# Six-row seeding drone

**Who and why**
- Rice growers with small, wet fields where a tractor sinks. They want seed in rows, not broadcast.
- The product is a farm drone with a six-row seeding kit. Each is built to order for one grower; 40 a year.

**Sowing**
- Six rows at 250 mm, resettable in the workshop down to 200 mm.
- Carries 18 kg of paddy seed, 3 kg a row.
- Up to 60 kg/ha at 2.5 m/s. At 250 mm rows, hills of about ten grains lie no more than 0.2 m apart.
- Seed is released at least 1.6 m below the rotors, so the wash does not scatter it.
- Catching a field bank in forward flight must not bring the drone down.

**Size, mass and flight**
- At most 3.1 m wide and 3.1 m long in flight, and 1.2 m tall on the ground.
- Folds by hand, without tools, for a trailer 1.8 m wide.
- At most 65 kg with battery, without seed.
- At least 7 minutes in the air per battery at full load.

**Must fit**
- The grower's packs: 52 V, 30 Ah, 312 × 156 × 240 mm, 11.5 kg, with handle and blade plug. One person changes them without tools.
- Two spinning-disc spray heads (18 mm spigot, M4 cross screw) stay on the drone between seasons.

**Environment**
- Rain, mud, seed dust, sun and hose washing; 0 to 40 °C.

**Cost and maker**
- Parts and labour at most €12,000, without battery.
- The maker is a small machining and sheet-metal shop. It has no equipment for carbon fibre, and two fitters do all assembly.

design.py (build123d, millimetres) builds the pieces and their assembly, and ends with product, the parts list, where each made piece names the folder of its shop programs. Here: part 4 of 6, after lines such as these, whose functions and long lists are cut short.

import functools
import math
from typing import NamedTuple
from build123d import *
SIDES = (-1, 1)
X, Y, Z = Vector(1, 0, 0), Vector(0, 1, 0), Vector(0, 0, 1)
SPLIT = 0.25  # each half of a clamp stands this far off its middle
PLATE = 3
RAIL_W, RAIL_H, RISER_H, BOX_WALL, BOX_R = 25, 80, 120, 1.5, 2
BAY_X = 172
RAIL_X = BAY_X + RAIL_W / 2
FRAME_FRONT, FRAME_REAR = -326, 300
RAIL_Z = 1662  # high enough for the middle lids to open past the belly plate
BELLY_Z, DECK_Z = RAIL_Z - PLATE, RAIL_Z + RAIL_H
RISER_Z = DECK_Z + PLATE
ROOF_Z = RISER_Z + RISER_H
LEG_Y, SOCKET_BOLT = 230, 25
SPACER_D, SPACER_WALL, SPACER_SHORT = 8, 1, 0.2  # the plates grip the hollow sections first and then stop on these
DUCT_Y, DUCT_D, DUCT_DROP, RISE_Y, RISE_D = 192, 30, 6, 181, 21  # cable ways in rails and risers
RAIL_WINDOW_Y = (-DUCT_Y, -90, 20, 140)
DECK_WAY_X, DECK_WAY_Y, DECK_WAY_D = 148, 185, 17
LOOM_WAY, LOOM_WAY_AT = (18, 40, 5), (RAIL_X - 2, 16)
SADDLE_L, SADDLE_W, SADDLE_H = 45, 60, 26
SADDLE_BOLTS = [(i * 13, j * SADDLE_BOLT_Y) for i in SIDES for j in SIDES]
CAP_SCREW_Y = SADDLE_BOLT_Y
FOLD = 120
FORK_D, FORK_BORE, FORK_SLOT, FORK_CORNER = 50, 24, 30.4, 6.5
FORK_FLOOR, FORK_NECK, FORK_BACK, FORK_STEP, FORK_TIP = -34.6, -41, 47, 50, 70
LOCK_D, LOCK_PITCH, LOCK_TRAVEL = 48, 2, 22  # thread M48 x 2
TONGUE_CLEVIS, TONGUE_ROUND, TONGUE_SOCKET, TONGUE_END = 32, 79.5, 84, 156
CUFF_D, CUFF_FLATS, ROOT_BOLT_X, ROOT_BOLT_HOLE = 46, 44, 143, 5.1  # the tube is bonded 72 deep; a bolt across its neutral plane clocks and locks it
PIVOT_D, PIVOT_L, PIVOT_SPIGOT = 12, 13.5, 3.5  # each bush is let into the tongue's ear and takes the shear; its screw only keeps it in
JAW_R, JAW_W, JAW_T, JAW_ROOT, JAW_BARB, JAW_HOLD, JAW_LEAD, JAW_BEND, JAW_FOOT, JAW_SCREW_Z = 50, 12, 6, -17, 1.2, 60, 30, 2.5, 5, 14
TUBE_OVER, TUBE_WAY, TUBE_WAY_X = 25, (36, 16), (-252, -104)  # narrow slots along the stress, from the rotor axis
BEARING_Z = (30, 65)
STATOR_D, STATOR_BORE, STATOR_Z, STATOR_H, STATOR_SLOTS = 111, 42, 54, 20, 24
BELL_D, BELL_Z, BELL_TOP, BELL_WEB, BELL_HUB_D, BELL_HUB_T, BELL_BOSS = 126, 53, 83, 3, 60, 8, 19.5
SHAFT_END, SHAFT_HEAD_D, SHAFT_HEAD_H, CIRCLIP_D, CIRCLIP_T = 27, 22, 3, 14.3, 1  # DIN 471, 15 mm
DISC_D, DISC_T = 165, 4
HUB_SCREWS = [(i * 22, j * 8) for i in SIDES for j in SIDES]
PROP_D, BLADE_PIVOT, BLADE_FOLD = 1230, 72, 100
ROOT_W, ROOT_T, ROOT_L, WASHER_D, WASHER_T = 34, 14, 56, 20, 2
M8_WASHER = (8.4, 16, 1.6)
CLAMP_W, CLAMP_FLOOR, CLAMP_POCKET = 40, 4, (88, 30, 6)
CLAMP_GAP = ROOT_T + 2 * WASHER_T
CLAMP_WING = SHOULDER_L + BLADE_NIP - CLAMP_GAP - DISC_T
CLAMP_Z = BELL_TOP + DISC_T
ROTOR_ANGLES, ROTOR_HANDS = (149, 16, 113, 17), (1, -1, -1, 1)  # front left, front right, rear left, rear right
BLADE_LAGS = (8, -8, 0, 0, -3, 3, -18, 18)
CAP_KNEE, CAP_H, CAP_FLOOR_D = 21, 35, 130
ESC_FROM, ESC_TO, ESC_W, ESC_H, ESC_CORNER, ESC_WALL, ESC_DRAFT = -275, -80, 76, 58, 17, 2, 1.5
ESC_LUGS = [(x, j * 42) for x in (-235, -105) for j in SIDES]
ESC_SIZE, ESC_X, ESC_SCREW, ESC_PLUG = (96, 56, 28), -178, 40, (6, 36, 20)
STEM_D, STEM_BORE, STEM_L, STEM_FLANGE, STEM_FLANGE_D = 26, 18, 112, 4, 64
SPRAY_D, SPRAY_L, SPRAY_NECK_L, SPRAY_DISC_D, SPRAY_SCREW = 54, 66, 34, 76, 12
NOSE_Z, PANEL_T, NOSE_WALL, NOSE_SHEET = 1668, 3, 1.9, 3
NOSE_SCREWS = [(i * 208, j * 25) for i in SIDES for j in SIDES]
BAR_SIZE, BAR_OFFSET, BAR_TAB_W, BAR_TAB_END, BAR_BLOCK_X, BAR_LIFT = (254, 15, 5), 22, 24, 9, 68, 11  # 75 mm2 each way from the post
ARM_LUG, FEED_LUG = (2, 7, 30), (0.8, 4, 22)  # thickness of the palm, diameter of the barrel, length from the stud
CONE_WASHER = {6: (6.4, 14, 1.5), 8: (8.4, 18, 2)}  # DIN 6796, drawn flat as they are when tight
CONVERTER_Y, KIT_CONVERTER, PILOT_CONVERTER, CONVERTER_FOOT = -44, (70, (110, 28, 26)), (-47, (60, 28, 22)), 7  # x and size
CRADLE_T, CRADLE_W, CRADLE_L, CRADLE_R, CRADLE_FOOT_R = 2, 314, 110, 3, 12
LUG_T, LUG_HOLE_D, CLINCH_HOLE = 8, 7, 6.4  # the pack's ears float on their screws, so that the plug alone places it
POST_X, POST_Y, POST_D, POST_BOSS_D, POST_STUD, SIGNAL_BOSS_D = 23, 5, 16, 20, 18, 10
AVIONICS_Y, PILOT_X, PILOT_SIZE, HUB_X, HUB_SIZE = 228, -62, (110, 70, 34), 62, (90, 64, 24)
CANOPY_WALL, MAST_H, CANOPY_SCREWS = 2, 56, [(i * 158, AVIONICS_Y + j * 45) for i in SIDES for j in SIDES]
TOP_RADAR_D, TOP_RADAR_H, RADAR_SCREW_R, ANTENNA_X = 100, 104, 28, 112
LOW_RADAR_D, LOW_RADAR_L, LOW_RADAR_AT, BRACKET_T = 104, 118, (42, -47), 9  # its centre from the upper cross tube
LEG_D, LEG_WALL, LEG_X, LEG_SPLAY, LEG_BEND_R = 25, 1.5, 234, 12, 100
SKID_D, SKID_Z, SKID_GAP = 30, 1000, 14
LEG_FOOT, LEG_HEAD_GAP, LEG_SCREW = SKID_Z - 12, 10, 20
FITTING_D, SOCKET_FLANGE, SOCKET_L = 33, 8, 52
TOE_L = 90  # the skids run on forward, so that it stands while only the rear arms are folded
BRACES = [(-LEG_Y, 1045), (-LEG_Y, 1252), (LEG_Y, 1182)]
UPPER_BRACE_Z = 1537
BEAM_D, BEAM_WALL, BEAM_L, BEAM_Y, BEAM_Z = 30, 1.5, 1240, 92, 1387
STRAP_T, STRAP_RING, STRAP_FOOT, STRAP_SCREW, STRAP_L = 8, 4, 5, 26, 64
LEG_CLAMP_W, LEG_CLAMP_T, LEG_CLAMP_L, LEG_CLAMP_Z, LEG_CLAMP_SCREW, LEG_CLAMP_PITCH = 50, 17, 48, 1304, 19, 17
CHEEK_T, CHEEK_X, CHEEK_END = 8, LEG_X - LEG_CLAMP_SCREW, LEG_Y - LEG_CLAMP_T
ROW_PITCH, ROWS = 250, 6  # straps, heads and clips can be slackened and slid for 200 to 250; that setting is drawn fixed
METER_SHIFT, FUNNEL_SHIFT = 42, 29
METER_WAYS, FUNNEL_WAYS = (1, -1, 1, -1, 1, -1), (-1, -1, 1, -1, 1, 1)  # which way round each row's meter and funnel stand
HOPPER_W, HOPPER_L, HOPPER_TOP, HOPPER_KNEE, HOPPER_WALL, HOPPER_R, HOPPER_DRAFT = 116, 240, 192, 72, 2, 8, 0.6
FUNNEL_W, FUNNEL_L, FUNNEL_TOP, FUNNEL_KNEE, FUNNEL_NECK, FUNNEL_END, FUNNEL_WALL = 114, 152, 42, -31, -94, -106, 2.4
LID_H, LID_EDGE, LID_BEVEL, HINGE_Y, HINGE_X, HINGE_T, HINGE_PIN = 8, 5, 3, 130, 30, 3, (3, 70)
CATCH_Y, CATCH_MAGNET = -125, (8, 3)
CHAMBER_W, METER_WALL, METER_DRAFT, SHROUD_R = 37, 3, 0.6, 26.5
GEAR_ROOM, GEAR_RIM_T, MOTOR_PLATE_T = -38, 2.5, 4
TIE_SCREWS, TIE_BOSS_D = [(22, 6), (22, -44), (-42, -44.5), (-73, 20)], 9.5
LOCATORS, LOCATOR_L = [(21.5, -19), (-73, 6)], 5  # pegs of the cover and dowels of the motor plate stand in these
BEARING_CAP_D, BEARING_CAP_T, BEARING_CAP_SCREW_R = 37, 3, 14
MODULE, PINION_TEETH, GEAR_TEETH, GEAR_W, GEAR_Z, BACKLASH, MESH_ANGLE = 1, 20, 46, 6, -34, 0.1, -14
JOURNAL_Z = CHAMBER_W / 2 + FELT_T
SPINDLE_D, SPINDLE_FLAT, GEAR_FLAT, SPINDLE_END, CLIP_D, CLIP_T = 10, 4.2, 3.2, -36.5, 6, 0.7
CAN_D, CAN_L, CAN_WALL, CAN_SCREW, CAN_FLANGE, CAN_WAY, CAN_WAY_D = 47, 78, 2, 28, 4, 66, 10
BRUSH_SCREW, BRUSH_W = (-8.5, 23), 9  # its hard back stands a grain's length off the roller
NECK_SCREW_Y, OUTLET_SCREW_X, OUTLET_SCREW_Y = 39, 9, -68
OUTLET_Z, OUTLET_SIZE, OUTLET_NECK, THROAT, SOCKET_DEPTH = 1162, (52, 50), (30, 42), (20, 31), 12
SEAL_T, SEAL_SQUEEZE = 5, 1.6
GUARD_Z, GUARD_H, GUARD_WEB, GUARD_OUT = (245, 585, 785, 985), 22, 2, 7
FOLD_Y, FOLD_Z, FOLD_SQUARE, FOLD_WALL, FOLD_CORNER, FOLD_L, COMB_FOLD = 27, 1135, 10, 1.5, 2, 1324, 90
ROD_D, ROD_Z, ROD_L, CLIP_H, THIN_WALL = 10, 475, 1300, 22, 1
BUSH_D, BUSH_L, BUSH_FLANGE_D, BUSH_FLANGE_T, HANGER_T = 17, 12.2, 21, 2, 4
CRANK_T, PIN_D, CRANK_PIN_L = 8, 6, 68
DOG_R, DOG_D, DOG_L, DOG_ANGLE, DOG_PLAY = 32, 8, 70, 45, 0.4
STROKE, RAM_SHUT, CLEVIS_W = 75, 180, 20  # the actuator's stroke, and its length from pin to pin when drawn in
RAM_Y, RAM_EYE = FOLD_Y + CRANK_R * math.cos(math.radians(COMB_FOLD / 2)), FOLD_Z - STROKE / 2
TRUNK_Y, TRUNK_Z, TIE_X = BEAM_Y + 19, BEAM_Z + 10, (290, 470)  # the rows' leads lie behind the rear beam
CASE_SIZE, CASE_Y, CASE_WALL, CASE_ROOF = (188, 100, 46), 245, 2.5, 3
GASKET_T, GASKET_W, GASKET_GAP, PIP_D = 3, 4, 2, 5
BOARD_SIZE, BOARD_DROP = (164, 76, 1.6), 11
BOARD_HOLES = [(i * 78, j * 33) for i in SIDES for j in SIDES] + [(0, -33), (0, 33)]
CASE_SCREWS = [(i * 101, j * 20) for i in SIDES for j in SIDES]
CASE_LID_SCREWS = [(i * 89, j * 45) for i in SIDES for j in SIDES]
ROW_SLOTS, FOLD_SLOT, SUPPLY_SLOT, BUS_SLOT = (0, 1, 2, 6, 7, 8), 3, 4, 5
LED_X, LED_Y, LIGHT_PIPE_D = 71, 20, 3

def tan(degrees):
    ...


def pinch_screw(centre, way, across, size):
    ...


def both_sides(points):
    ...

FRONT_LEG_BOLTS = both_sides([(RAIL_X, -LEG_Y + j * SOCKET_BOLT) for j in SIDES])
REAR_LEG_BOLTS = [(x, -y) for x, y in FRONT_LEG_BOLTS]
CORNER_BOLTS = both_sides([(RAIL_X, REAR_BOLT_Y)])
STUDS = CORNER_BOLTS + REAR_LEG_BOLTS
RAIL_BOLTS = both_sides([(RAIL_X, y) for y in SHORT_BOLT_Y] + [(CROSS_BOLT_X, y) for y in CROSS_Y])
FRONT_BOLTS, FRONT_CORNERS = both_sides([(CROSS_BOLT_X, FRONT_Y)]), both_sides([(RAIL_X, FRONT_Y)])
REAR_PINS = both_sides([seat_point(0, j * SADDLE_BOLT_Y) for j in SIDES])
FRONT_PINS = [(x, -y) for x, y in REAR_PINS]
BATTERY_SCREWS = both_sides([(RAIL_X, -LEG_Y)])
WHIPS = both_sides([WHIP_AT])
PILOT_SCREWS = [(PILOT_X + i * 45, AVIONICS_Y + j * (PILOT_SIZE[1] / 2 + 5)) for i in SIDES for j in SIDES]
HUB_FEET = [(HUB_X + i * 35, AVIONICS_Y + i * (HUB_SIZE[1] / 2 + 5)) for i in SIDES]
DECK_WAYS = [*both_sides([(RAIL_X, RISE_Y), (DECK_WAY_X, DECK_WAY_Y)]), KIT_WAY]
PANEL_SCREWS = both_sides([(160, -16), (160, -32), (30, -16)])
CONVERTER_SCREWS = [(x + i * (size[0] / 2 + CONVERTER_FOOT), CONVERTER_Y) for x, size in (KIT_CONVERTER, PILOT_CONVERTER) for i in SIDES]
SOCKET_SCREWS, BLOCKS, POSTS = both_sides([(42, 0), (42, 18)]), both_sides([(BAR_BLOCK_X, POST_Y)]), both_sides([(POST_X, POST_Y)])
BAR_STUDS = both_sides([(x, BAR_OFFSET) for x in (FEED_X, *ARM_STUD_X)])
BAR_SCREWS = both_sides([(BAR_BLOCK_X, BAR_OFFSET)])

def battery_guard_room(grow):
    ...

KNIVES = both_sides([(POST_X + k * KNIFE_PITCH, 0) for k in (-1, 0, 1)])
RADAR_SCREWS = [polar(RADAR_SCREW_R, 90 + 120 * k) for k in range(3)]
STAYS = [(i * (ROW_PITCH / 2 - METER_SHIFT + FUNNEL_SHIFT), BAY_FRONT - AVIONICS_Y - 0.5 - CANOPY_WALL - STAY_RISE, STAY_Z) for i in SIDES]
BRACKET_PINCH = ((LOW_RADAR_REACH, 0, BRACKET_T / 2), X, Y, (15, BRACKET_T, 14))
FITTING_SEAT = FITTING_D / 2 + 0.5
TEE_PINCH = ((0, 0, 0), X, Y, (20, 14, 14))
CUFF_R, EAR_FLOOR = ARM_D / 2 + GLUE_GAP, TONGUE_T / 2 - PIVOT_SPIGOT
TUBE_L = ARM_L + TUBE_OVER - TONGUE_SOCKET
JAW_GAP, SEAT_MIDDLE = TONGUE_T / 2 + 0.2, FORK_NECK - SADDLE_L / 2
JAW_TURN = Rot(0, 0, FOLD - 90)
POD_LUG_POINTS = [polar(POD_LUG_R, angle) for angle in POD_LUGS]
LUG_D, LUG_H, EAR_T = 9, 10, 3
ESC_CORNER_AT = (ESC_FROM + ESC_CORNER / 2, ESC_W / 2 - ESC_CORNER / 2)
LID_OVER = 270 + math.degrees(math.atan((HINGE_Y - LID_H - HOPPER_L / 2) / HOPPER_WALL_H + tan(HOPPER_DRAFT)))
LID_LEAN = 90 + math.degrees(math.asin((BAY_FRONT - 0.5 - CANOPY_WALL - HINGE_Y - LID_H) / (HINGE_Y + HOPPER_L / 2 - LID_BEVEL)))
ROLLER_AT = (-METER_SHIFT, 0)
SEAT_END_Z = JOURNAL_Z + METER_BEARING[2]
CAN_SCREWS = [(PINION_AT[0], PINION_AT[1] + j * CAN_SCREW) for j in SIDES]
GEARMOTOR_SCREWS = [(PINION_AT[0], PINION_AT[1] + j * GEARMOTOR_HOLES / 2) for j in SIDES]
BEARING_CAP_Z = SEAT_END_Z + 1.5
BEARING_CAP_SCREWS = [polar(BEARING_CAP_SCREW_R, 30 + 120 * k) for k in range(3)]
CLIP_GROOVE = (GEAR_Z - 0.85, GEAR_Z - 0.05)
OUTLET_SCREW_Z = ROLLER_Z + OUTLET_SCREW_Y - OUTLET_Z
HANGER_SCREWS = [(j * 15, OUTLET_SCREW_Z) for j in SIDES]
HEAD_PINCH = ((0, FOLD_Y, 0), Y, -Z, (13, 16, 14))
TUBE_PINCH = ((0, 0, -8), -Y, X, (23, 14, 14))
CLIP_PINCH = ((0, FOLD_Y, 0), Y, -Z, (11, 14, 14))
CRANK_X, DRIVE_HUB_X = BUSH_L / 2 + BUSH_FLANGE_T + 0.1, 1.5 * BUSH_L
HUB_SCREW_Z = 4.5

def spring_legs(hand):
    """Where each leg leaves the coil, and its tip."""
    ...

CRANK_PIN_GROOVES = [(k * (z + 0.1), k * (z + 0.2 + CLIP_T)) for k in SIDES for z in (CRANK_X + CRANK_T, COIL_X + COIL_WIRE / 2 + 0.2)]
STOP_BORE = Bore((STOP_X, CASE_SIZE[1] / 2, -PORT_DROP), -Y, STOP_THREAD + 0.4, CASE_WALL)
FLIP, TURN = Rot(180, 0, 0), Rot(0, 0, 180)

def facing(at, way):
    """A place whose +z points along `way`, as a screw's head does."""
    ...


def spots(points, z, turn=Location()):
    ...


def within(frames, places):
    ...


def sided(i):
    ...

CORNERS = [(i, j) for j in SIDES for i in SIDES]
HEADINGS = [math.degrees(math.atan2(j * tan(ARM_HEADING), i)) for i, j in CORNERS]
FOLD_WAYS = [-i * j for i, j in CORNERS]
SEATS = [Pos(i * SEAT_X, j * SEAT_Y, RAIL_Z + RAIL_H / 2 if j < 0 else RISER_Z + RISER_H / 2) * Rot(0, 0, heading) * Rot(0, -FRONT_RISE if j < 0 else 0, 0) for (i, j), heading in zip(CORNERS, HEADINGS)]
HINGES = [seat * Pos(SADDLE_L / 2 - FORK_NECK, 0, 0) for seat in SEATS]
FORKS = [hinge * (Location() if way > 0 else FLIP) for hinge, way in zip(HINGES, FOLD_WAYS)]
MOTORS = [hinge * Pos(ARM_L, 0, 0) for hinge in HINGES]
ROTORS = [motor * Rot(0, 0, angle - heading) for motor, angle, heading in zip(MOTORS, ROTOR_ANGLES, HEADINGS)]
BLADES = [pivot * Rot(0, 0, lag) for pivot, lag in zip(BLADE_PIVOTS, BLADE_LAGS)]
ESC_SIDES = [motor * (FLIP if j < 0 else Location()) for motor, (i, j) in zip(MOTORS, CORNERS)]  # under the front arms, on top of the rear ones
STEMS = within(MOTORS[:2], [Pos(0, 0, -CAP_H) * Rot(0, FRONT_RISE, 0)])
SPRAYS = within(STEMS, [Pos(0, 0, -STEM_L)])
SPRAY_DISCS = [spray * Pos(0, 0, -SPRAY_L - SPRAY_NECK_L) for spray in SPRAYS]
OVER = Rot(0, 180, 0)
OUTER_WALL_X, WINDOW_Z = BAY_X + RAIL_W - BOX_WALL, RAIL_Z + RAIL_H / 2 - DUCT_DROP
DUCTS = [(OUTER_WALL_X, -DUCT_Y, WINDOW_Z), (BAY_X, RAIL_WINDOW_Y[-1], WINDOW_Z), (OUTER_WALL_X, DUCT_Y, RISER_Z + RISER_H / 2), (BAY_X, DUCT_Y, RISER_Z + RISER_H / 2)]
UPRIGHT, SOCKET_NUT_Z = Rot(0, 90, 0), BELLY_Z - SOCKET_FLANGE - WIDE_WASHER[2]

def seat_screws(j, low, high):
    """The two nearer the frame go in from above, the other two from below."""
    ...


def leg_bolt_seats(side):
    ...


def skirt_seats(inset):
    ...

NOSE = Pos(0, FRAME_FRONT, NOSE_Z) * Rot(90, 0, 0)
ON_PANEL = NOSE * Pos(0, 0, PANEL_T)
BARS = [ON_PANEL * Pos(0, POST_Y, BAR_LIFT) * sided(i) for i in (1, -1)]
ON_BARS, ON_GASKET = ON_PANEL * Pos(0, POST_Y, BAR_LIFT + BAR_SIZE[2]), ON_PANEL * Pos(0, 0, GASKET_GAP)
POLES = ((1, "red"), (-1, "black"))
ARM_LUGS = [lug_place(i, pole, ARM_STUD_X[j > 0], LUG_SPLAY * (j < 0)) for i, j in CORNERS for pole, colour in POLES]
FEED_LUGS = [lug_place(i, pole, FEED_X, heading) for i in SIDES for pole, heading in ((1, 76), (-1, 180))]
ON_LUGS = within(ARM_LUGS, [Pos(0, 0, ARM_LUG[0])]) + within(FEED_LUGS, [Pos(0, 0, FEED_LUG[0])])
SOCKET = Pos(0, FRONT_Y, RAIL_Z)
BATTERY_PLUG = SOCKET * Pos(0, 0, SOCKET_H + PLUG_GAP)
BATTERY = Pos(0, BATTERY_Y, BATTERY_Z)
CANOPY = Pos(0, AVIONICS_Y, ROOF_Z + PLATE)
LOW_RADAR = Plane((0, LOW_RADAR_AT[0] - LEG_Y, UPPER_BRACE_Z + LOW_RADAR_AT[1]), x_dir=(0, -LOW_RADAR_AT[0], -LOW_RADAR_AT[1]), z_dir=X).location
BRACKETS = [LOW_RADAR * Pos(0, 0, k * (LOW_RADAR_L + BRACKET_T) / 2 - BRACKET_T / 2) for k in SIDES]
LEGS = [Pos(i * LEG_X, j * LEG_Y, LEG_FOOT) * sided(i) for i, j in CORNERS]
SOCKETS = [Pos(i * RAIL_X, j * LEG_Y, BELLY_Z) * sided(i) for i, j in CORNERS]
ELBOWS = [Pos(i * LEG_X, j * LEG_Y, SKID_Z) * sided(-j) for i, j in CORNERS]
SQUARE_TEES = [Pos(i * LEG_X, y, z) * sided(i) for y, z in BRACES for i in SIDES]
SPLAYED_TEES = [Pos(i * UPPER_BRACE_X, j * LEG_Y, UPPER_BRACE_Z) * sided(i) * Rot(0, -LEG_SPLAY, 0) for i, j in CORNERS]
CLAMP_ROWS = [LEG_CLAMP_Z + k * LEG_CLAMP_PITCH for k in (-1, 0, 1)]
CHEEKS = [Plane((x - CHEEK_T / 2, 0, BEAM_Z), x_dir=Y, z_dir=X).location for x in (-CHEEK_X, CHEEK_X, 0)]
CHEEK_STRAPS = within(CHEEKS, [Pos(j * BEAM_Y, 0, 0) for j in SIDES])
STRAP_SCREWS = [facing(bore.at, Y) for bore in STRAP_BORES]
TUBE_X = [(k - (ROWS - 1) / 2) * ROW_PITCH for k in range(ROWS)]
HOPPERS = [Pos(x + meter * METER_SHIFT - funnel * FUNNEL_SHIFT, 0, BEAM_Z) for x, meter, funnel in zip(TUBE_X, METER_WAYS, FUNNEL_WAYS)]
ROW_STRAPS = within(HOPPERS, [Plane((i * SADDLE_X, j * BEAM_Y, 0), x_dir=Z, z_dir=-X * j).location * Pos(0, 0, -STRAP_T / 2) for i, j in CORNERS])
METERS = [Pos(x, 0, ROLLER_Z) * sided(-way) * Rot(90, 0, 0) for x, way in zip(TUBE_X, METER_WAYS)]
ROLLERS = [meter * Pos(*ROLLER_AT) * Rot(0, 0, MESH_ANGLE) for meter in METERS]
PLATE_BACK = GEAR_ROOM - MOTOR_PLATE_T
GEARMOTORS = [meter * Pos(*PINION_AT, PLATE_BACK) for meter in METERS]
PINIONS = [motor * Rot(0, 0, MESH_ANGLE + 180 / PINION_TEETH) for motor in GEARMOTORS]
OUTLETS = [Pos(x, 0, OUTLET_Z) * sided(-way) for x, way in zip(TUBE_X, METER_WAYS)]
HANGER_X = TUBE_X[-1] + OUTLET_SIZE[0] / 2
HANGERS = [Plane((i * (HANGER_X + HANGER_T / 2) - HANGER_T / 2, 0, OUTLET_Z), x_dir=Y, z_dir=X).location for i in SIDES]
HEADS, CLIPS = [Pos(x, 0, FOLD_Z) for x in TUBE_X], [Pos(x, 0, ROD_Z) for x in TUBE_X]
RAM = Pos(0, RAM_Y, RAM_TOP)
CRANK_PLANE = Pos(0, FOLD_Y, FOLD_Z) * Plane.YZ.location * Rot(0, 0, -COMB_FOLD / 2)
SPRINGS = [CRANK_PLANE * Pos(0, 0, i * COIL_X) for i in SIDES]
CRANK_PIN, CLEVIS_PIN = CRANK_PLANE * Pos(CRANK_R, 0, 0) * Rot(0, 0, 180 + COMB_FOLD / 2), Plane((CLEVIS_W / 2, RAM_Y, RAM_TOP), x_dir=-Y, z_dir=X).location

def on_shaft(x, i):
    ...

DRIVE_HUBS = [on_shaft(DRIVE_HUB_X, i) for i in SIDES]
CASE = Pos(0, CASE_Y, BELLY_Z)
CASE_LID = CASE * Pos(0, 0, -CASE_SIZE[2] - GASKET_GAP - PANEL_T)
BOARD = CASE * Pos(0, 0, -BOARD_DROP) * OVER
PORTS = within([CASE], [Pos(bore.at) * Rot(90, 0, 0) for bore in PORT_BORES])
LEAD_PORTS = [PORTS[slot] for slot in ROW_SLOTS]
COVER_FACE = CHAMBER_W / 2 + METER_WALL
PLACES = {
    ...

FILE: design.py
    "Seat dowel": within(SEATS, [Pos(0, 0, -SADDLE_H)]),
    "Front seat screw": seat_screws(-1, BELLY_Z, RISER_Z), "Rear seat screw": seat_screws(1, DECK_Z, ROOF_Z + PLATE),
    "Shear pin": spots(FRONT_PINS, BELLY_Z) + spots(FRONT_PINS, RISER_Z, FLIP) + spots(REAR_PINS, DECK_Z) + spots(REAR_PINS, ROOF_Z + PLATE, FLIP),
    "Arm catch": within(FORKS, [JAW_TURN]), "Catch screw": within(FORKS, [facing((SEAT_MIDDLE, SADDLE_W / 2 + JAW_FOOT, k * JAW_SCREW_Z), Y) for k in SIDES]),
    "Frame bolt": spots(RAIL_BOLTS + FRONT_CORNERS, RISER_Z), "Frame nut": spots(RAIL_BOLTS, BELLY_Z, FLIP) + spots(FRONT_BOLTS + FRONT_CORNERS, BELLY_Z - BOX_WALL, FLIP),
    "Front beam bolt": spots(FRONT_BOLTS, RAIL_Z),
    "Deck grommet": spots(DECK_WAYS, DECK_Z),
    "Duct grommet": [facing((i * x, y, z), X * i) for i in SIDES for x, y, z in DUCTS] + [facing((-OUTER_WALL_X, RAIL_WINDOW_Y[1], WINDOW_Z), -X)],

    "Front leg bolt": spots(FRONT_LEG_BOLTS, RISER_Z + CRADLE_T), "Front leg nut": spots(FRONT_LEG_BOLTS, SOCKET_NUT_Z, FLIP),
    "Socket washer": spots(FRONT_LEG_BOLTS + REAR_LEG_BOLTS, BELLY_Z - SOCKET_FLANGE, FLIP),
    "Socket sleeve": spots(FRONT_LEG_BOLTS + REAR_LEG_BOLTS, BELLY_Z - SOCKET_FLANGE / 2, UPRIGHT),
    "Rail spacer": spots(RAIL_BOLTS + FRONT_CORNERS + FRONT_LEG_BOLTS + STUDS, RAIL_Z + (RAIL_H - SPACER_SHORT) / 2, UPRIGHT),
    "Riser spacer": spots(STUDS, RISER_Z + (RISER_H - SPACER_SHORT) / 2, UPRIGHT),
    "Rear stud": spots(REAR_LEG_BOLTS, ROOF_Z + PLATE + 9), "Corner stud": spots(CORNER_BOLTS, ROOF_Z + PLATE + 9),
    "Roof nut": spots(STUDS, ROOF_Z + PLATE),
    "Rear nut": spots(CORNER_BOLTS, BELLY_Z, FLIP) + spots(REAR_LEG_BOLTS, SOCKET_NUT_Z, FLIP),

    "Nose panel": [NOSE], "Edge trim": within([NOSE], spots(both_sides([LOOM_WAY_AT]), 0)), "Nose gasket": [ON_PANEL], "Nose cover": [ON_GASKET],
    "Panel screw": within([ON_PANEL], spots(PANEL_SCREWS, 0)),
    "Bus block": within([ON_PANEL], spots(BLOCKS, 0)), "Block screw": within([NOSE], spots(BLOCKS, 0, FLIP)),
    "Bus bar": BARS, "Bar screw": within(BARS, spots(BAR_SCREWS, BAR_SIZE[2])), "Bar stud": within(BARS, spots(BAR_STUDS, 0)),
    "Post washer": within(BARS, [Pos(POST_X, 0, BAR_SIZE[2])]), "Post nut": within(BARS, [Pos(POST_X, 0, BAR_SIZE[2] + CONE_WASHER[8][2])]),
    "Cable lug": ARM_LUGS, "Feed lug": FEED_LUGS, "Terminal washer": ON_LUGS, "Terminal nut": within(ON_LUGS, [Pos(0, 0, CONE_WASHER[6][2])]),
    "Converter": [ON_PANEL * Pos(KIT_CONVERTER[0], CONVERTER_Y, 0)], "Avionics converter": [ON_PANEL * Pos(PILOT_CONVERTER[0], CONVERTER_Y, 0)],
    "Nose spacer": within([ON_PANEL], spots(NOSE_SCREWS, 0)), "Nose screw": within([ON_GASKET], spots(NOSE_SCREWS, NOSE_WALL)),
    "Unit screw": spots(PILOT_SCREWS + HUB_FEET, RISER_Z + 3), "Converter screw": within([ON_PANEL], spots(CONVERTER_SCREWS, 3)),
    "Flight controller": [Pos(PILOT_X, AVIONICS_Y, RISER_Z)], "Cable hub": [Pos(HUB_X, AVIONICS_Y, RISER_Z)],
    "Battery cradle": [BATTERY], "Battery": [BATTERY],
    "Battery guard": [BATTERY * sided(i) * Pos(battery_guard_room(0)[0][0], 0, battery_guard_room(0)[2][0]) for i in SIDES],
    "Battery plug": [BATTERY_PLUG], "Battery contact": within([BATTERY_PLUG], spots(KNIVES, 0)),
    "Battery nut": spots(BATTERY_SCREWS, DECK_Z, FLIP), "Battery screw": spots(BATTERY_SCREWS, RISER_Z + CRADLE_T + LUG_T),
    "Battery socket": [SOCKET], "Socket pole": within([SOCKET], spots(both_sides([(POST_X, 0)]), 0)), "Socket screw": within([ON_PANEL], spots(SOCKET_SCREWS, 0)),
    "Stay magnet": within([CANOPY], [facing(at, Y) for at in STAYS]), "Link aerial": spots(WHIPS, BELLY_Z),
    "Canopy": [CANOPY], "Canopy screw": spots(CANOPY_SCREWS, ROOF_Z + PLATE + CANOPY_WALL),
    "Top radar": [CANOPY * Pos(0, 0, MAST_H)], "Antenna": within([CANOPY], spots(both_sides([(ANTENNA_X, 0)]), CANOPY_WALL)),
    "Mast screw": within([CANOPY], spots(RADAR_SCREWS, MAST_H - 4, FLIP) + spots(both_sides([(ANTENNA_X, 0)]), 0, FLIP)),
    "Low radar": [LOW_RADAR], "Radar bracket": BRACKETS,
    "Radar screw": [LOW_RADAR * facing((x, 0, k * (LOW_RADAR_L / 2 + BRACKET_T)), Z * k) for k in SIDES for x in (0, 30)],
    "Bracket screw": within(BRACKETS, [pinch_screw(*BRACKET_PINCH)]),

    "Leg": LEGS, "Leg socket": SOCKETS, "Toe elbow": ELBOWS[:2], "Skid elbow": ELBOWS[2:], "Toe plug": within(ELBOWS[:2], [facing((0, -TOE_L, 0), -Y)]),
    "Skid": [Pos(i * LEG_X, 0, SKID_Z) * Rot(0, 0, 90) for i in SIDES],
    "Leg bolt": leg_bolt_seats(1), "Leg nut": leg_bolt_seats(-1),
    "Elbow screw": within(ELBOWS, [facing((0, -FITTING_SEAT, LEG_FOOT - SKID_Z + LEG_SCREW), -Y)]),
    "Square tee": SQUARE_TEES, "Splayed tee": SPLAYED_TEES,
    "Tee screw": within(SQUARE_TEES + SPLAYED_TEES, [pinch_screw(*TEE_PINCH)]),
    "Cross tube": [Pos(0, y, z) for y, z in BRACES], "Upper cross tube": [Pos(0, j * LEG_Y, UPPER_BRACE_Z) for j in SIDES],
    "Leg clamp": [Plane((i * LEG_X, j * LEG_Y, LEG_CLAMP_Z), x_dir=Z, z_dir=Y * j * k).location for i, j in CORNERS for k in (1, -1)],
    "Cheek screw": [facing((i * CHEEK_X, j * (LEG_Y + LEG_CLAMP_T), z), Y * j) for i, j in CORNERS for z in CLAMP_ROWS],
    "Clamp screw": [facing((i * (LEG_X + LEG_CLAMP_SCREW), j * (LEG_Y + LEG_CLAMP_T), z), Y * j) for i, j in CORNERS for z in CLAMP_ROWS],
    "Clamp nut": [facing((i * (LEG_X + LEG_CLAMP_SCREW), j * CHEEK_END, z), -Y * j) for i, j in CORNERS for z in CLAMP_ROWS],

    "Fork": FORKS,
    "Tongue": HINGES, "Lock pellet": HINGES, "Lock sleeve": within(HINGES, [Pos(FORK_STEP, 0, 0)]),
    "Pivot bush": within(HINGES, [facing((0, 0, k * EAR_FLOOR), Z * k) for k in SIDES]),
    "Pivot screw": within(HINGES, [facing((0, 0, k * (EAR_FLOOR + PIVOT_L)), Z * k) for k in SIDES]),
    "Root bolt": within(FORKS, [facing((ROOT_BOLT_X, -CUFF_FLATS / 2, 0), -Y)]), "Root nut": within(FORKS, [facing((ROOT_BOLT_X, CUFF_FLATS / 2, 0), Y)]),
    "Arm tube": within(ESC_SIDES, [Pos(TUBE_OVER - TUBE_L / 2, 0, 0)]), "Tube grommet": within(ESC_SIDES, [Pos(x, 0, 0) for x in TUBE_WAY_X]),
    "Motor saddle": within(MOTORS, [Location(), OVER]), "Saddle dowel": within(MOTORS, [Pos(0, 0, -SADDLE_H)]),
    "Saddle screw": within(MOTORS, spots(SADDLE_BOLTS, -SADDLE_H, FLIP)),
    "Stator carrier": MOTORS, "Stator": within(MOTORS, [Pos(0, 0, STATOR_Z)]),
    "Rotor bearing outer": within(MOTORS, [Pos(0, 0, z) for z in BEARING_Z]), "Rotor bearing inner": within(MOTORS, [Pos(0, 0, z) for z in BEARING_Z]),
    "Bell": ROTORS, "Magnet ring": within(ROTORS, [Pos(0, 0, BELL_Z)]), "Rotor shaft": ROTORS,
    "Circlip": within(MOTORS, [Pos(0, 0, BEARING_Z[0] - CIRCLIP_T)]),
    "Rotor disc": within(ROTORS, [Pos(0, 0, BELL_TOP)]), "Blade clamp": within(ROTORS, [Pos(0, 0, CLAMP_Z)]),
    "Hub screw": within(ROTORS, spots(HUB_SCREWS, CLAMP_Z + CLAMP_FLOOR)),
    "Left blade": [place for k, place in enumerate(BLADES) if ROTOR_HANDS[k // 2] > 0],
    "Right blade": [place for k, place in enumerate(BLADES) if ROTOR_HANDS[k // 2] < 0],
    "Blade washer": within(BLADES, [Pos(0, 0, -CLAMP_GAP / 2), Pos(0, 0, ROOT_T / 2)]),
    "Blade bolt": within(BLADES, [Pos(0, 0, CLAMP_GAP / 2 + CLAMP_WING)]),
    "Nut washer": within(BLADES, [Pos(0, 0, -CLAMP_GAP / 2 - DISC_T) * FLIP]), "Blade nut": within(BLADES, [Pos(0, 0, -CLAMP_GAP / 2 - DISC_T - M8_WASHER[2]) * FLIP]),
    "Pod cap": MOTORS, "Pod collar": MOTORS, "Pod screw": within(MOTORS, spots(POD_LUG_POINTS, -EAR_T, FLIP)),
    "Cap screw": within(MOTORS[2:], spots([(0, j * CAP_SCREW_Y) for j in SIDES], -CAP_H, FLIP)),
    "Stem screw": within(MOTORS[:2], spots([(0, j * CAP_SCREW_Y) for j in SIDES], -CAP_H - STEM_FLANGE, FLIP)),
    "ESC housing": ESC_SIDES, "ESC cover": ESC_SIDES, "Speed controller": within(ESC_SIDES, [Pos(ESC_X, 0, ESC_H - ESC_WALL)]),
    "ESC screw": within(ESC_SIDES, [Pos(ESC_X + i * ESC_SCREW, 0, ESC_H) for i in SIDES]),
    "Housing screw": within(ESC_SIDES, spots(ESC_LUGS, -SPLIT - EAR_T, FLIP)),
    "Arm lamp": [side * Pos(ESC_CORNER_AT[0], -i * ESC_CORNER_AT[1], SPLIT) * Rot(0, 0, -i * 135) * Rot(0, -ESC_DRAFT, 0) * Pos(0, 0, 30) for side, (i, j) in zip(ESC_SIDES, CORNERS)],
    "Spray stem": STEMS, "Spray motor": SPRAYS, "Spray disc": SPRAY_DISCS,
    "Spray screw": within(SPRAYS, [facing((0, STEM_D / 2 + 2, SPRAY_SCREW), Y)]),

    "Beam": [Pos(0, j * BEAM_Y, BEAM_Z) for j in SIDES], "Kit cheek": CHEEKS[:2], "Fold plate": CHEEKS[2:],
    "Beam plug": [facing((i * BEAM_L / 2, j * BEAM_Y, BEAM_Z), X * i) for i, j in CORNERS],
    "Beam strap": ROW_STRAPS + CHEEK_STRAPS, "Row strap screw": within(ROW_STRAPS, STRAP_SCREWS), "Cheek strap screw": within(CHEEK_STRAPS, STRAP_SCREWS),
    "Hopper": HOPPERS, "Funnel": [hopper * sided(way) for hopper, way in zip(HOPPERS, FUNNEL_WAYS)],
    "Skirt screw": skirt_seats(0), "Skirt insert": skirt_seats(FUNNEL_WALL + 0.25),
    "Strap insert": within(ROW_STRAPS, [facing((i * STRAP_SCREW, -SPLIT, STRAP_T / 2), Y) for i in SIDES]),
    "Cable tie": [Plane((i * x, BEAM_Y, BEAM_Z), x_dir=Y, z_dir=X).location for x in TIE_X for i in SIDES],
    "Lid": within(HOPPERS, [Pos(0, 0, HOPPER_TOP)]), "Lid pin": within(HOPPERS, [facing((-HINGE_PIN[1] / 2, HINGE_Y, HOPPER_TOP), X)]),
    "Catch magnet": within(HOPPERS, [Pos(0, CATCH_Y, HOPPER_TOP - CATCH_MAGNET[1]), Pos(0, CATCH_Y, HOPPER_TOP)]),
    "Meter housing": METERS, "Meter cover": METERS, "Brush": METERS, "Bristles": METERS,
    "Motor plate": within(METERS, [Pos(0, 0, PLATE_BACK)]), "Plate dowel": within(METERS, spots(LOCATORS, PLATE_BACK)),
    "Bearing cap": within(METERS, [Pos(*ROLLER_AT, BEARING_CAP_Z)]),
    "Bearing cap screw": within(METERS, [Pos(*ROLLER_AT) * spot for spot in spots(BEARING_CAP_SCREWS, BEARING_CAP_Z + BEARING_CAP_T)]),
    "Tie screw": within(METERS, spots(TIE_SCREWS, COVER_FACE)), "Brush screw": within(METERS, spots([BRUSH_SCREW], COVER_FACE)),
    "Neck screw": within(METERS, [facing((-METER_SHIFT, NECK_SCREW_Y, k * COVER_FACE), Z * k) for k in SIDES]),
    "Outlet screw": within(OUTLETS, [facing((i * OUTLET_SCREW_X, OUTLET_SIZE[1] / 2, OUTLET_SCREW_Z), Y) for i in SIDES]),
    "Roller": ROLLERS, "Roller shaft": ROLLERS, "Roller gear": within(ROLLERS, [Pos(0, 0, GEAR_Z)]),
    "Gear clip": within(ROLLERS, [Pos(0, 0, CLIP_GROOVE[1] - CLIP_T)]),
    "Meter bearing outer": within(ROLLERS, [Pos(0, 0, -SEAT_END_Z), Pos(0, 0, JOURNAL_Z)]), "Meter bearing inner": within(ROLLERS, [Pos(0, 0, -SEAT_END_Z), Pos(0, 0, JOURNAL_Z)]),
    "Felt washer": within(ROLLERS, [Pos(0, 0, -JOURNAL_Z)]), "Cover felt": within(ROLLERS, [Pos(0, 0, CHAMBER_W / 2)]),
    "Gearmotor": GEARMOTORS, "Gearmotor shaft": PINIONS, "Pinion": within(PINIONS, [Pos(0, 0, GEAR_Z - PLATE_BACK)]),
    "Gearmotor screw": within(METERS, spots(GEARMOTOR_SCREWS, GEAR_ROOM)),
    "Motor can": within(GEARMOTORS, [FLIP]), "Can grommet": within(GEARMOTORS, [Pos(0, 0, -CAN_WAY) * UPRIGHT]),
    "Can screw": within(METERS, spots(CAN_SCREWS, PLATE_BACK - CAN_FLANGE, FLIP)),
    "Outlet": OUTLETS, "Outlet seal": within(OUTLETS, [Pos(0, 0, -SEAL_T)]), "Flow sensor": within(OUTLETS, [TURN]),
    "Shaft hanger": HANGERS, "Hanger screw": [facing((i * (HANGER_X + HANGER_T), y, OUTLET_Z + z), X * i) for i in SIDES for y, z in HANGER_SCREWS],

    "Drop tube": [Pos(x, 0, 0) for x in TUBE_X], "Tube collar": [Pos(x, 0, z) for x in TUBE_X for z in GUARD_Z],
    "Tube head": HEADS, "Head screw": within(HEADS, [pinch_screw(*HEAD_PINCH), pinch_screw(*TUBE_PINCH)]),
    "Rod clip": CLIPS, "Clip screw": within(CLIPS, [pinch_screw(*CLIP_PINCH)]),
    "Fold shaft": [Pos(0, FOLD_Y, FOLD_Z)], "Tie rod": [Pos(0, FOLD_Y, ROD_Z)],
    "Shaft plug": [on_shaft(FOLD_L / 2, i) for i in SIDES],
    "Rod plug": [facing((i * ROD_L / 2, FOLD_Y, ROD_Z), X * i) for i in SIDES],
    "Shaft bush": [on_shaft(x, i) for x in (HANGER_X - BUSH_FLANGE_T - 0.1, BUSH_L / 2) for i in SIDES] + [on_shaft(-BUSH_L / 2, 1)],
    "Crank": [CRANK_PLANE * Pos(0, 0, i * (CRANK_X + CRANK_T / 2) - CRANK_T / 2) for i in SIDES],
    "Drive hub": DRIVE_HUBS, "Dog pin": within(DRIVE_HUBS, [Pos(DOG_R, 0, CRANK_X + 0.2 - DRIVE_HUB_X)]),
    "Crank screw": within(DRIVE_HUBS, [facing((-FOLD_SQUARE / 2 - 8, 0, HUB_SCREW_Z), -X)]),
    "Left spring": SPRINGS[:1], "Right spring": SPRINGS[1:],
    "Crank pin": [CRANK_PIN], "Clevis pin": [CLEVIS_PIN],
    "Pin clip": [CRANK_PIN * Pos(0, 0, min(span) + 0.05) for span in CRANK_PIN_GROOVES] + [CLEVIS_PIN * Pos(0, 0, -CLEVIS_W - 0.15 - CLIP_T)],
    "Actuator": [RAM], "Actuator rod": [RAM],

    "Controller case": [CASE], "Case screw": within([CASE], spots(CASE_SCREWS, -CASE_ROOF, FLIP)),
    "Seeder board": [BOARD], "Board screw": within([BOARD], spots(BOARD_HOLES, BOARD_SIZE[2])),
    "Case gasket": [CASE * Pos(0, 0, -CASE_SIZE[2] - GASKET_T)], "Controller lid": [CASE_LID], "Case lid screw": within([CASE_LID], spots(CASE_LID_SCREWS, 0, FLIP)),
    "Light pipe": [CASE_LID * Pos(-LED_X, LED_Y, 0)],
    "Lead socket": LEAD_PORTS, "Actuator socket": [PORTS[FOLD_SLOT]], "Supply socket": [PORTS[SUPPLY_SLOT]], "Bus socket": [PORTS[BUS_SLOT]], "Socket nut": PORTS,
    "Lead plug": LEAD_PORTS, "Actuator plug": [PORTS[FOLD_SLOT]], "Supply plug": [PORTS[SUPPLY_SLOT] * TURN], "Bus plug": [PORTS[BUS_SLOT] * TURN],
    "Stop button": [CASE * Pos(STOP_BORE.at) * Rot(-90, 0, 0)], "Button nut": [CASE * Pos(STOP_BORE.at) * Pos(0, -CASE_WALL, 0) * Rot(90, 0, 0)],
}


def copies(name, piece):
    return [place * piece for place in PLACES[name]]


# ================================================================ copies by name
def every(name):
    return [f"{name}-{k + 1}" for k in range(len(PLACES[name]))]


def share(name, index, of):
    """The copies of a piece that belong to one of several like units."""
    count = len(PLACES[name]) // of
    return every(name)[index * count:(index + 1) * count]


def pairs(first, second, how):
    """Joins each copy of the more numerous piece to its own copy of the other."""
    a, b = (every(p) if isinstance(p, str) else p for p in (first, second))
    count = max(len(a), len(b))
    return [[a[k * len(a) // count], b[k * len(b) // count], how] for k in range(count)]


def place_of(copy):
    name, _, number = copy.rpartition("-")
    return PLACES[name][int(number) - 1]


def point(frame, x=0, y=0, z=0):
    return (frame * Pos(x, y, z)).position


def way(frame, direction=Z):
    return Vector([round(v, 6) for v in point(frame, *direction) - frame.position])


ARMS, ROW_NUMBERS = range(len(CORNERS)), range(ROWS)
ARM_NAMES = ["front left", "front right", "rear left", "rear right"]
BLADE_COPIES = [copy for k, hand in enumerate(ROTOR_HANDS) for copy in share("Left blade" if hand > 0 else "Right blade", ROTOR_HANDS[:k].count(hand), 2)]
LOWER_SEATS, UPPER_SEATS = ((every("Front seat") + every("Rear seat"))[k::2] for k in (0, 1))
ROW_STRAP_COPIES, CHEEK_STRAP_COPIES = every("Beam strap")[:len(ROW_STRAPS)], every("Beam strap")[len(ROW_STRAPS):]
DUCT_WALLS = [f"{name}-{k}" for k in (1, 2) for name in ("Rail", "Rail", "Riser", "Riser")] + ["Rail-1"]
TEES = every("Square tee") + every("Splayed tee")
TEE_LEGS = [every("Leg")[CORNERS.index((i, 1 if y > 0 else -1))] for y, z in BRACES for i in SIDES] + every("Leg")


def gather(names, index, of):
    return [copy for name in names for copy in share(name, index, of)]


# ================================================================ bodies and joins
def bodies():
    found = {"frame": ["Belly plate-1"]}
    for k, arm in enumerate(ARM_NAMES):
        found[f"{arm} arm"] = gather(["Tongue", "Lock pellet", "Pivot bush", "Pivot screw", "Root bolt", "Root nut", "Arm tube", "Tube grommet", "Motor saddle", "Saddle dowel", "Saddle screw", "Stator carrier",
                                      "Stator", "Rotor bearing outer", "Pod cap", "Pod collar", "Pod screw", "ESC housing", "ESC cover", "Speed controller", "ESC screw", "Housing screw", "Arm lamp"], k, 4)
        found[f"{arm} arm"] += gather(["Stem screw", "Spray stem", "Spray motor", "Spray screw"], k, 2) if k < 2 else share("Cap screw", k - 2, 2)
        found[f"{arm} sleeve"] = share("Lock sleeve", k, 4)
        found[f"{arm} rotor"] = gather(["Bell", "Magnet ring", "Rotor shaft", "Rotor bearing inner", "Circlip", "Rotor disc", "Blade clamp", "Hub screw", "Blade washer", "Blade bolt", "Nut washer", "Blade nut"], k, 4)
        for b in (0, 1):
            found[f"{arm} blade {b + 1}"] = [BLADE_COPIES[2 * k + b]]
        if k < 2:
            found[f"{arm} spray disc"] = share("Spray disc", k, 2)
    for r in ROW_NUMBERS:
        found[f"roller {r + 1}"] = gather(["Roller", "Roller shaft", "Roller gear", "Gear clip", "Meter bearing inner"], r, ROWS)
        found[f"pinion {r + 1}"] = gather(["Pinion", "Gearmotor shaft"], r, ROWS)
        found[f"lid {r + 1}"] = gather(["Lid", "Lid pin"], r, ROWS) + share("Catch magnet", r, ROWS)[1:]
    found["cranks"] = gather(["Crank", "Crank pin", "Left spring", "Right spring"], 0, 1) + every("Pin clip")[:-1]
    found["comb"] = gather(["Fold shaft", "Tie rod", "Drop tube", "Tube collar", "Tube head", "Head screw", "Rod clip", "Clip screw",
                            "Shaft bush", "Drive hub", "Dog pin", "Crank screw", "Shaft plug", "Rod plug"], 0, 1)
    found["actuator"], found["actuator rod"] = ["Actuator-1"], ["Actuator rod-1"]
    return found


def joins():
    """Glue is epoxy on tubes and magnets, retaining compound on dowels, stators and pinions, and the backing of lamps and foam."""
    return [
        *pairs("Seat dowel", LOWER_SEATS, "glue"), *pairs("Shear pin", ["Belly plate-1", "Deck-1", "Deck-1", "Roof-1"], "press"), *pairs("Lock pellet", "Tongue", "glue"),
        *pairs("Battery nut", "Deck", "press"), *pairs("Bar stud", "Bus bar", "press"), *pairs("Nose gasket", "Nose panel", "glue"), *pairs("Stay magnet", "Canopy", "glue"),
        *pairs("Arm tube", "Tongue", "glue"), *pairs("Motor saddle", "Arm tube", "clamp"), *pairs("Saddle dowel", every("Motor saddle")[::2], "glue"),
        *pairs("Stator", "Stator carrier", "glue"), *pairs("Magnet ring", "Bell", "glue"), *pairs("Rotor shaft", "Bell", "press"),
        # journals are drawn at their nominal size: k5 in the motors, a push fit in the meters, so that a cover comes off by hand
        *pairs("Rotor bearing outer", "Stator carrier", "press"), *pairs("Rotor bearing inner", "Rotor shaft", "press"),
        *pairs("ESC cover", "Arm tube", "clamp"), *pairs("ESC housing", "Arm tube", "clamp"), *pairs("Arm lamp", "ESC housing", "glue"),
        *pairs(TEES, TEE_LEGS, "clamp"), *pairs("Square tee", "Cross tube", "glue"), *pairs("Splayed tee", "Upper cross tube", "glue"),
        *pairs("Toe elbow", "Skid", "glue"), *pairs("Skid elbow", "Skid", "glue"), *pairs("Toe plug", "Toe elbow", "press"),
        *pairs("Radar bracket", ["Upper cross tube-1"], "clamp"), *pairs("Leg clamp", "Leg", "clamp"),
        *[[strap, "Beam-1" if place_of(strap).position.Y < 0 else "Beam-2", "clamp"] for strap in every("Beam strap")],
        *pairs("Lid pin", "Lid", "press"), *pairs(every("Catch magnet")[::2], "Hopper", "glue"), *pairs(every("Catch magnet")[1::2], "Lid", "glue"),
        *pairs(every("Meter bearing outer")[::2], "Meter housing", "press"), *pairs(every("Meter bearing outer")[1::2], "Meter cover", "press"),
        *pairs("Meter bearing inner", "Roller shaft", "press"), *pairs("Pinion", "Gearmotor shaft", "glue"), *pairs("Plate dowel", "Motor plate", "press"),
        *pairs("Flow sensor", "Outlet", "snap"), *pairs("Outlet seal", "Outlet", "glue"),
        *pairs("Tube head", "Drop tube", "clamp"), *pairs("Tube head", "Fold shaft", "clamp"), *pairs("Rod clip", "Drop tube", "glue"), *pairs("Rod clip", "Tie rod", "clamp"),
        *pairs("Tube collar", "Drop tube", "glue"), *pairs("Dog pin", "Drive hub", "press"),
        # the knurled inserts are sunk in hot
        *pairs("Skirt insert", "Hopper", "press"), *pairs("Strap insert", "Funnel", "press"),
        *pairs("Can grommet", "Motor can", "snap"), *pairs("Cable tie", ["Beam-2"], "tie"), *pairs("Case gasket", "Controller case", "glue"),
        *pairs("Deck grommet", "Deck", "snap"), *pairs("Duct grommet", DUCT_WALLS, "snap"), *pairs("Tube grommet", "Arm tube", "snap"), *pairs("Edge trim", "Nose panel", "glue"),
        *pairs("Beam plug", "Beam", "press"), *pairs("Shaft plug", "Fold shaft", "press"), *pairs("Rod plug", "Tie rod", "press"), *pairs("Light pipe", "Controller lid", "glue"),
        *pairs("Battery guard", "Battery", "glue"),  # the pack comes with them on
    ]


# ================================================================ joints
LOCK_OPEN = 360 * LOCK_TRAVEL / LOCK_PITCH
BLADE_STOW = 80


def stowed(k):
    """The rotor across its arm, with the blades folded outward (front) or inward (rear)."""
    arm, j = ARM_NAMES[k], CORNERS[k][1]
    turn = (90 - ROTOR_ANGLES[k] + HEADINGS[k] + 180) % 360 - 180
    return {f"{arm} rotor": ROTOR_HANDS[k] * turn, f"{arm} blade 1": j * BLADE_STOW - BLADE_LAGS[2 * k], f"{arm} blade 2": -j * BLADE_STOW - BLADE_LAGS[2 * k + 1]}


def blade_range(n):
    return [side * BLADE_FOLD - BLADE_LAGS[n] for side in SIDES]


def lid_rest(r):
    """How far a lid opens, and on what."""
    return (LID_LEAN, "Canopy-1") if abs(TUBE_X[r]) < BAY_X else (LID_OVER, f"Hopper-{r + 1}")


def hinge(name, on, frame, axis=Z, **more):
    return {"name": name, "type": "hinge", "on": on, "moves": name, "at": frame.position, "axis": way(frame, axis), **more}

def joints():
    found = []
    for k, arm in enumerate(ARM_NAMES):
        front, rear = k % 2, k % 2 + 2
        after = {f"{arm} lock": LOCK_OPEN, **stowed(front), **stowed(rear)}
        if k == front:
            after |= {f"{ARM_NAMES[rear]} lock": LOCK_OPEN, f"{ARM_NAMES[rear]} fold": FOLD}
        found += [
            {**hinge(f"{arm} fold", "frame", HINGES[k], Z * FOLD_WAYS[k]), "moves": f"{arm} arm", "range": [0, FOLD], "after": after, "holds_by": [f"Lock sleeve-{k + 1}", f"Fork-{k + 1}"]},
            {**hinge(f"{arm} lock", f"{arm} arm", HINGES[k], X), "type": "screw", "moves": f"{arm} sleeve", "pitch": LOCK_PITCH, "range": [0, LOCK_OPEN]},
            hinge(f"{arm} rotor", f"{arm} arm", ROTORS[k], Z * ROTOR_HANDS[k]),
            *[hinge(f"{arm} blade {b + 1}", f"{arm} rotor", BLADES[2 * k + b], range=blade_range(2 * k + b), holds_by=[share("Blade washer", 2 * k + b, 8)[1], BLADE_COPIES[2 * k + b]]) for b in (0, 1)],
        ]
    found += [hinge(f"{arm} spray disc", f"{arm} arm", disc) for arm, disc in zip(ARM_NAMES, SPRAY_DISCS)]
    for r in ROW_NUMBERS:
        found += [hinge(f"roller {r + 1}", "frame", ROLLERS[r], -Z), hinge(f"pinion {r + 1}", "frame", PINIONS[r], -Z),
                  # a lid swings freely; when shut, two magnets hold it with 10 N against 2.6 N of wash and bumps
                  hinge(f"lid {r + 1}", "frame", HOPPERS[r] * Pos(0, HINGE_Y, HOPPER_TOP), -X, range=[0, lid_rest(r)[0]], holds_by="hand")]
    return found + [
        {**hinge("comb fold", "frame", CRANK_PLANE), "moves": "cranks", "range": [0, COMB_FOLD]},
        {**hinge("comb release", "cranks", CRANK_PLANE), "moves": "comb", "range": [0, COMB_FOLD]},
        {**hinge("actuator swing", "frame", RAM, X), "moves": "actuator"},
        {"name": "actuator stroke", "type": "slide", "on": "actuator", "moves": "actuator rod", "at": (0, RAM_Y, RAM_EYE), "axis": Z, "range": [0, STROKE]},
    ]


def stops():
    found = [{"joint": f"{arm} fold", "at": at, "between": [f"Tongue-{k + 1}", f"Fork-{k + 1}"]} for k, arm in enumerate(ARM_NAMES) for at in (0, FOLD)]
    found += [{"joint": f"{arm} lock", "at": at, "between": [f"Lock sleeve-{k + 1}", f"{other}-{k + 1}"]} for k, arm in enumerate(ARM_NAMES) for at, other in ((0, "Fork"), (LOCK_OPEN, "Tongue"))]
    found += [{"joint": f"{arm} blade {b + 1}", "at": at, "between": [BLADE_COPIES[2 * k + b], f"Blade clamp-{k + 1}"]} for k, arm in enumerate(ARM_NAMES) for b in (0, 1) for at in blade_range(2 * k + b)]
    found += [{"joint": f"lid {r + 1}", "at": at, "between": [f"Lid-{r + 1}", rest]} for r in ROW_NUMBERS for at, rest in ((0, f"Hopper-{r + 1}"), lid_rest(r))]
    found += [{"joint": "comb release", "at": at, "between": ["Dog pin-2", "Crank-2"]} for at in (0, COMB_FOLD)]
    return found + [{"joint": "actuator stroke", "at": at, "between": ["Actuator rod-1", "Actuator-1"]} for at in (0, STROKE)]


def jaws():
    """Each jaw of a catch bends from its root while the tongue passes its barb."""
    return [{"name": f"{arm} jaw {n}", "of": f"Arm catch-{k + 1}", "box": [[JAW_ROOT + 2, JAW_R - JAW_W, min(0, side * FORK_D)], [FORK_D, JAW_R + JAW_W, max(0, side * FORK_D)]],
             "at": point(catch, JAW_ROOT + 2, JAW_R, side * (JAW_GAP + JAW_T / 2)), "axis": way(catch, -Y * side), "range": [0, JAW_BEND]}
            for k, (arm, catch) in enumerate(zip(ARM_NAMES, PLACES["Arm catch"])) for n, side in enumerate(SIDES, 1)]


def springs():
    found = []
    for name, place, hand in zip(("Left spring-1", "Right spring-1"), SPRINGS, SIDES):
        first, second = (point(place, *tip) for root, tip in spring_legs(hand))
        found.append({"copy": name, "from": ["cranks", first], "to": ["comb", second]})
    return found


def drives():
    return [
        # 50 rpm/V is 0.191 N m/A: 70 A rated, 105 A peak. A hover at 75 kg asks 11.9 N m at 1,660 rpm; the peak lifts 1.6 times that
        *[{"joint": f"{arm} rotor", "by": [f"Stator-{k + 1}", f"Magnet ring-{k + 1}"], "rated": 13.3, "peak": 20, "speed": 12900} for k, arm in enumerate(ARM_NAMES)],
        # the spray heads stay on the arms, idle and without hoses, while the seeding kit takes the tank's place
        *[{"joint": f"{arm} spray disc", "by": [f"Spray motor-{k + 1}", f"Spray disc-{k + 1}"], "rated": 0.015, "peak": 0.04, "speed": 60000} for k, arm in enumerate(ARM_NAMES[:2])],
        *[{"joint": f"roller {r + 1}", "by": [f"Gearmotor-{r + 1}", f"Gearmotor shaft-{r + 1}"], "rated": 1.5, "peak": 1.8, "speed": 360} for r in ROW_NUMBERS],
        # 500 N on the cranks is 19 N m at the ends of the stroke, and the level comb asks 11; the brake is its self-locking screw
        {"joint": "actuator stroke", "by": ["Actuator-1", "Actuator rod-1"], "rated": 500, "peak": 600, "speed": 15, "brake": True},
    ]


# ================================================================ cables
def cable(d, colour, *stretches):
    """Straight runs joined by bends of three diameters; a stretch is a body and the corners that it carries."""
    corners = [(body, Vector(p)) for body, points in stretches for p in points]
    runs = [b[1] - a[1] for a, b in zip(corners, corners[1:])]
    through = [(*corners[0], runs[0].normalized())]
    for (body, at), before, after in zip(corners[1:], runs, runs[1:]):
        lead = 3.05 * d * tan(before.get_angle(after) / 2)
        if lead < 0.5:
            through.append((body, at, after.normalized()))
        else:
            through += [(body, at - before.normalized() * lead, before.normalized()), (body, at + after.normalized() * lead, after.normalized())]
    through.append((*corners[-1], runs[-1].normalized()))
    return {"d": d, "finish": f"{colour} rubber", "through": [[body, [round(v, 2) for v in at], [round(v, 4) for v in heading]] for body, at, heading in through]}


LANE_X, LANE_Z, LOOM_Y = BAY_X + 5.5, RAIL_Z + 7, FRAME_FRONT - 23
BAY_Z = RISER_Z + RISER_H / 2 + 4
HUB_SOCKETS = [Vector(HUB_X + x, AVIONICS_Y + y, RISER_Z + HUB_SIZE[2] + 6) for y in (-15, 15) for x in (-30, -10, 10, 30)]
ESC_ENDS = [ESC_X + i * (ESC_SIZE[0] / 2 + ESC_PLUG[0]) for i in SIDES]


def on_axis(k, x, across, up):
    """Where a wire that runs on through fork k crosses the plane at that x."""
    start, along = point(HINGES[k], 0, across, up), way(HINGES[k], X)
    return start + along * ((CORNERS[k][0] * x - start.X) / along.X)


def from_hub(socket):
    return [HUB_SOCKETS[socket], Vector(HUB_SOCKETS[socket].X, HUB_SOCKETS[socket].Y, BAY_Z)]


def into_rail(i, aside=(0, 0), rise=0):
    x, y = i * (DECK_WAY_X + aside[0]), DECK_WAY_Y + aside[1]
    return [(x, y, BAY_Z), (x, y, WINDOW_Z + rise), (i * LANE_X, RAIL_WINDOW_Y[-1] - 5, WINDOW_Z + rise)]


def from_lug(lug, size, run):
    """Out of its barrel, and straight on."""
    return [point(lug, size[2] + x, 0, size[1] / 2 + 0.2) for x in (0, run)]


def from_converter(i, converter):
    """Over the rotors' leads into the top lane of a rail."""
    x, size = converter
    return [point(ON_PANEL, *p) for p in ((x + i * size[0] / 2, CONVERTER_Y + 6, 19), (i * 138, CONVERTER_Y + 6, 19), (i * LANE_X, WINDOW_Z - NOSE_Z, 40))]


def along_arm(k, across, up, beyond):
    """Through the fold, past the root bolt and along the tube to the speed controller's plug."""
    over = -1 if CORNERS[k][1] < 0 else 1
    root = [(TONGUE_CLEVIS + 14, across, up), (TONGUE_SOCKET + 16, across, up), (ROOT_BOLT_X, across, math.copysign(7.5, up))]
    rise = [(TUBE_WAY_X[0] + beyond, over * across, over * up), (TUBE_WAY_X[0] + beyond, over * across, 42), (ESC_ENDS[0], over * across, 42)]
    return f"{ARM_NAMES[k]} arm", [*[point(HINGES[k], *p) for p in root], *[point(ESC_SIDES[k], *p) for p in rise]]


def arm_cables():
    found = []
    for k, (i, j) in enumerate(CORNERS):
        arm, esc = f"{ARM_NAMES[k]} arm", ESC_SIDES[k]
        for lug, (pole, colour) in zip(ARM_LUGS[2 * k:], POLES):
            across, z = 3.2 * pole, LANE_Z + 7 * (1.5 + pole * (1 + j / 2))
            start = [*from_lug(lug, ARM_LUG, 8), (i * LANE_X, LOOM_Y, z)]
            if j < 0:  # a loop in the rail gives the fold its slack
                loop = -87.5 - 3.5 * pole
                ahead = [(i * LANE_X, loop, z), (i * LANE_X, loop, z + 38), (i * LANE_X, -128, z + 38), on_axis(k, LANE_X, across, -2)]
            else:
                turn = on_axis(k, RAIL_X - i * across * 0.7, across, -2)
                ahead = [(i * LANE_X, 125, z), (turn.X, turn.Y, z), turn]
            found.append(cable(6, colour, ("frame", [*start, *ahead, point(HINGES[k], FORK_NECK, across, -2)]), along_arm(k, across, -2, 0)))
        ahead = [*into_rail(i, (3, 0), 9), on_axis(k, LANE_X, 0, 4)] if j < 0 else [(i * (BAY_X - 22), DUCT_Y + 1, RISER_Z + RISER_H / 2 + 4), on_axis(k, BAY_X + 22, 0, 4)]
        found.append(cable(4, "grey", ("frame", [*from_hub(2 * (i > 0) + 4 * (j > 0) + (i > 0)), *ahead, point(HINGES[k], FORK_NECK, 0, 4)]), along_arm(k, 0, 4, -7)))
        for colour, side in (("blue", -1), ("yellow", 0), ("orange", 1)):
            slot = TUBE_WAY_X[1] + (3 if side else -3)
            dive = [point(esc, x, j * side * y, z) for x, y, z in ((ESC_ENDS[1], 4.8, 40), (slot, 3.5, 40), (slot, 3.5, 0))]
            found.append(cable(4.5, colour, (arm, [*dive, point(MOTORS[k], 46, 4.8 * side, 0), point(MOTORS[k], 46, 4.8 * side, STATOR_Z - 4)])))
        lamp = [(ESC_ENDS[0], -i * 15, 44), (ESC_CORNER_AT[0] + ESC_CORNER_AT[1] - 15, -i * 15, 44), (ESC_CORNER_AT[0] + 0.8, -i * (ESC_CORNER_AT[1] - 0.8), 44)]
        found.append(cable(2.5, "grey", (arm, [point(esc, *p) for p in lamp])))
        if j < 0:
            dive = [point(esc, x, 0, z) for x, z in ((ESC_ENDS[1], 33), (TUBE_WAY_X[1] - 9, 33), (TUBE_WAY_X[1] - 9, -6))]
            down = [(38, 0, -6), (38, 0, -SADDLE_H - 3), (0, 0, -SADDLE_H - 3), (0, 0, -CAP_H - 8)]
            found.append(cable(3, "grey", (arm, [*dive, *[point(MOTORS[k], *p) for p in down], point(SPRAYS[k], 0, 0, 24)])))
    return found
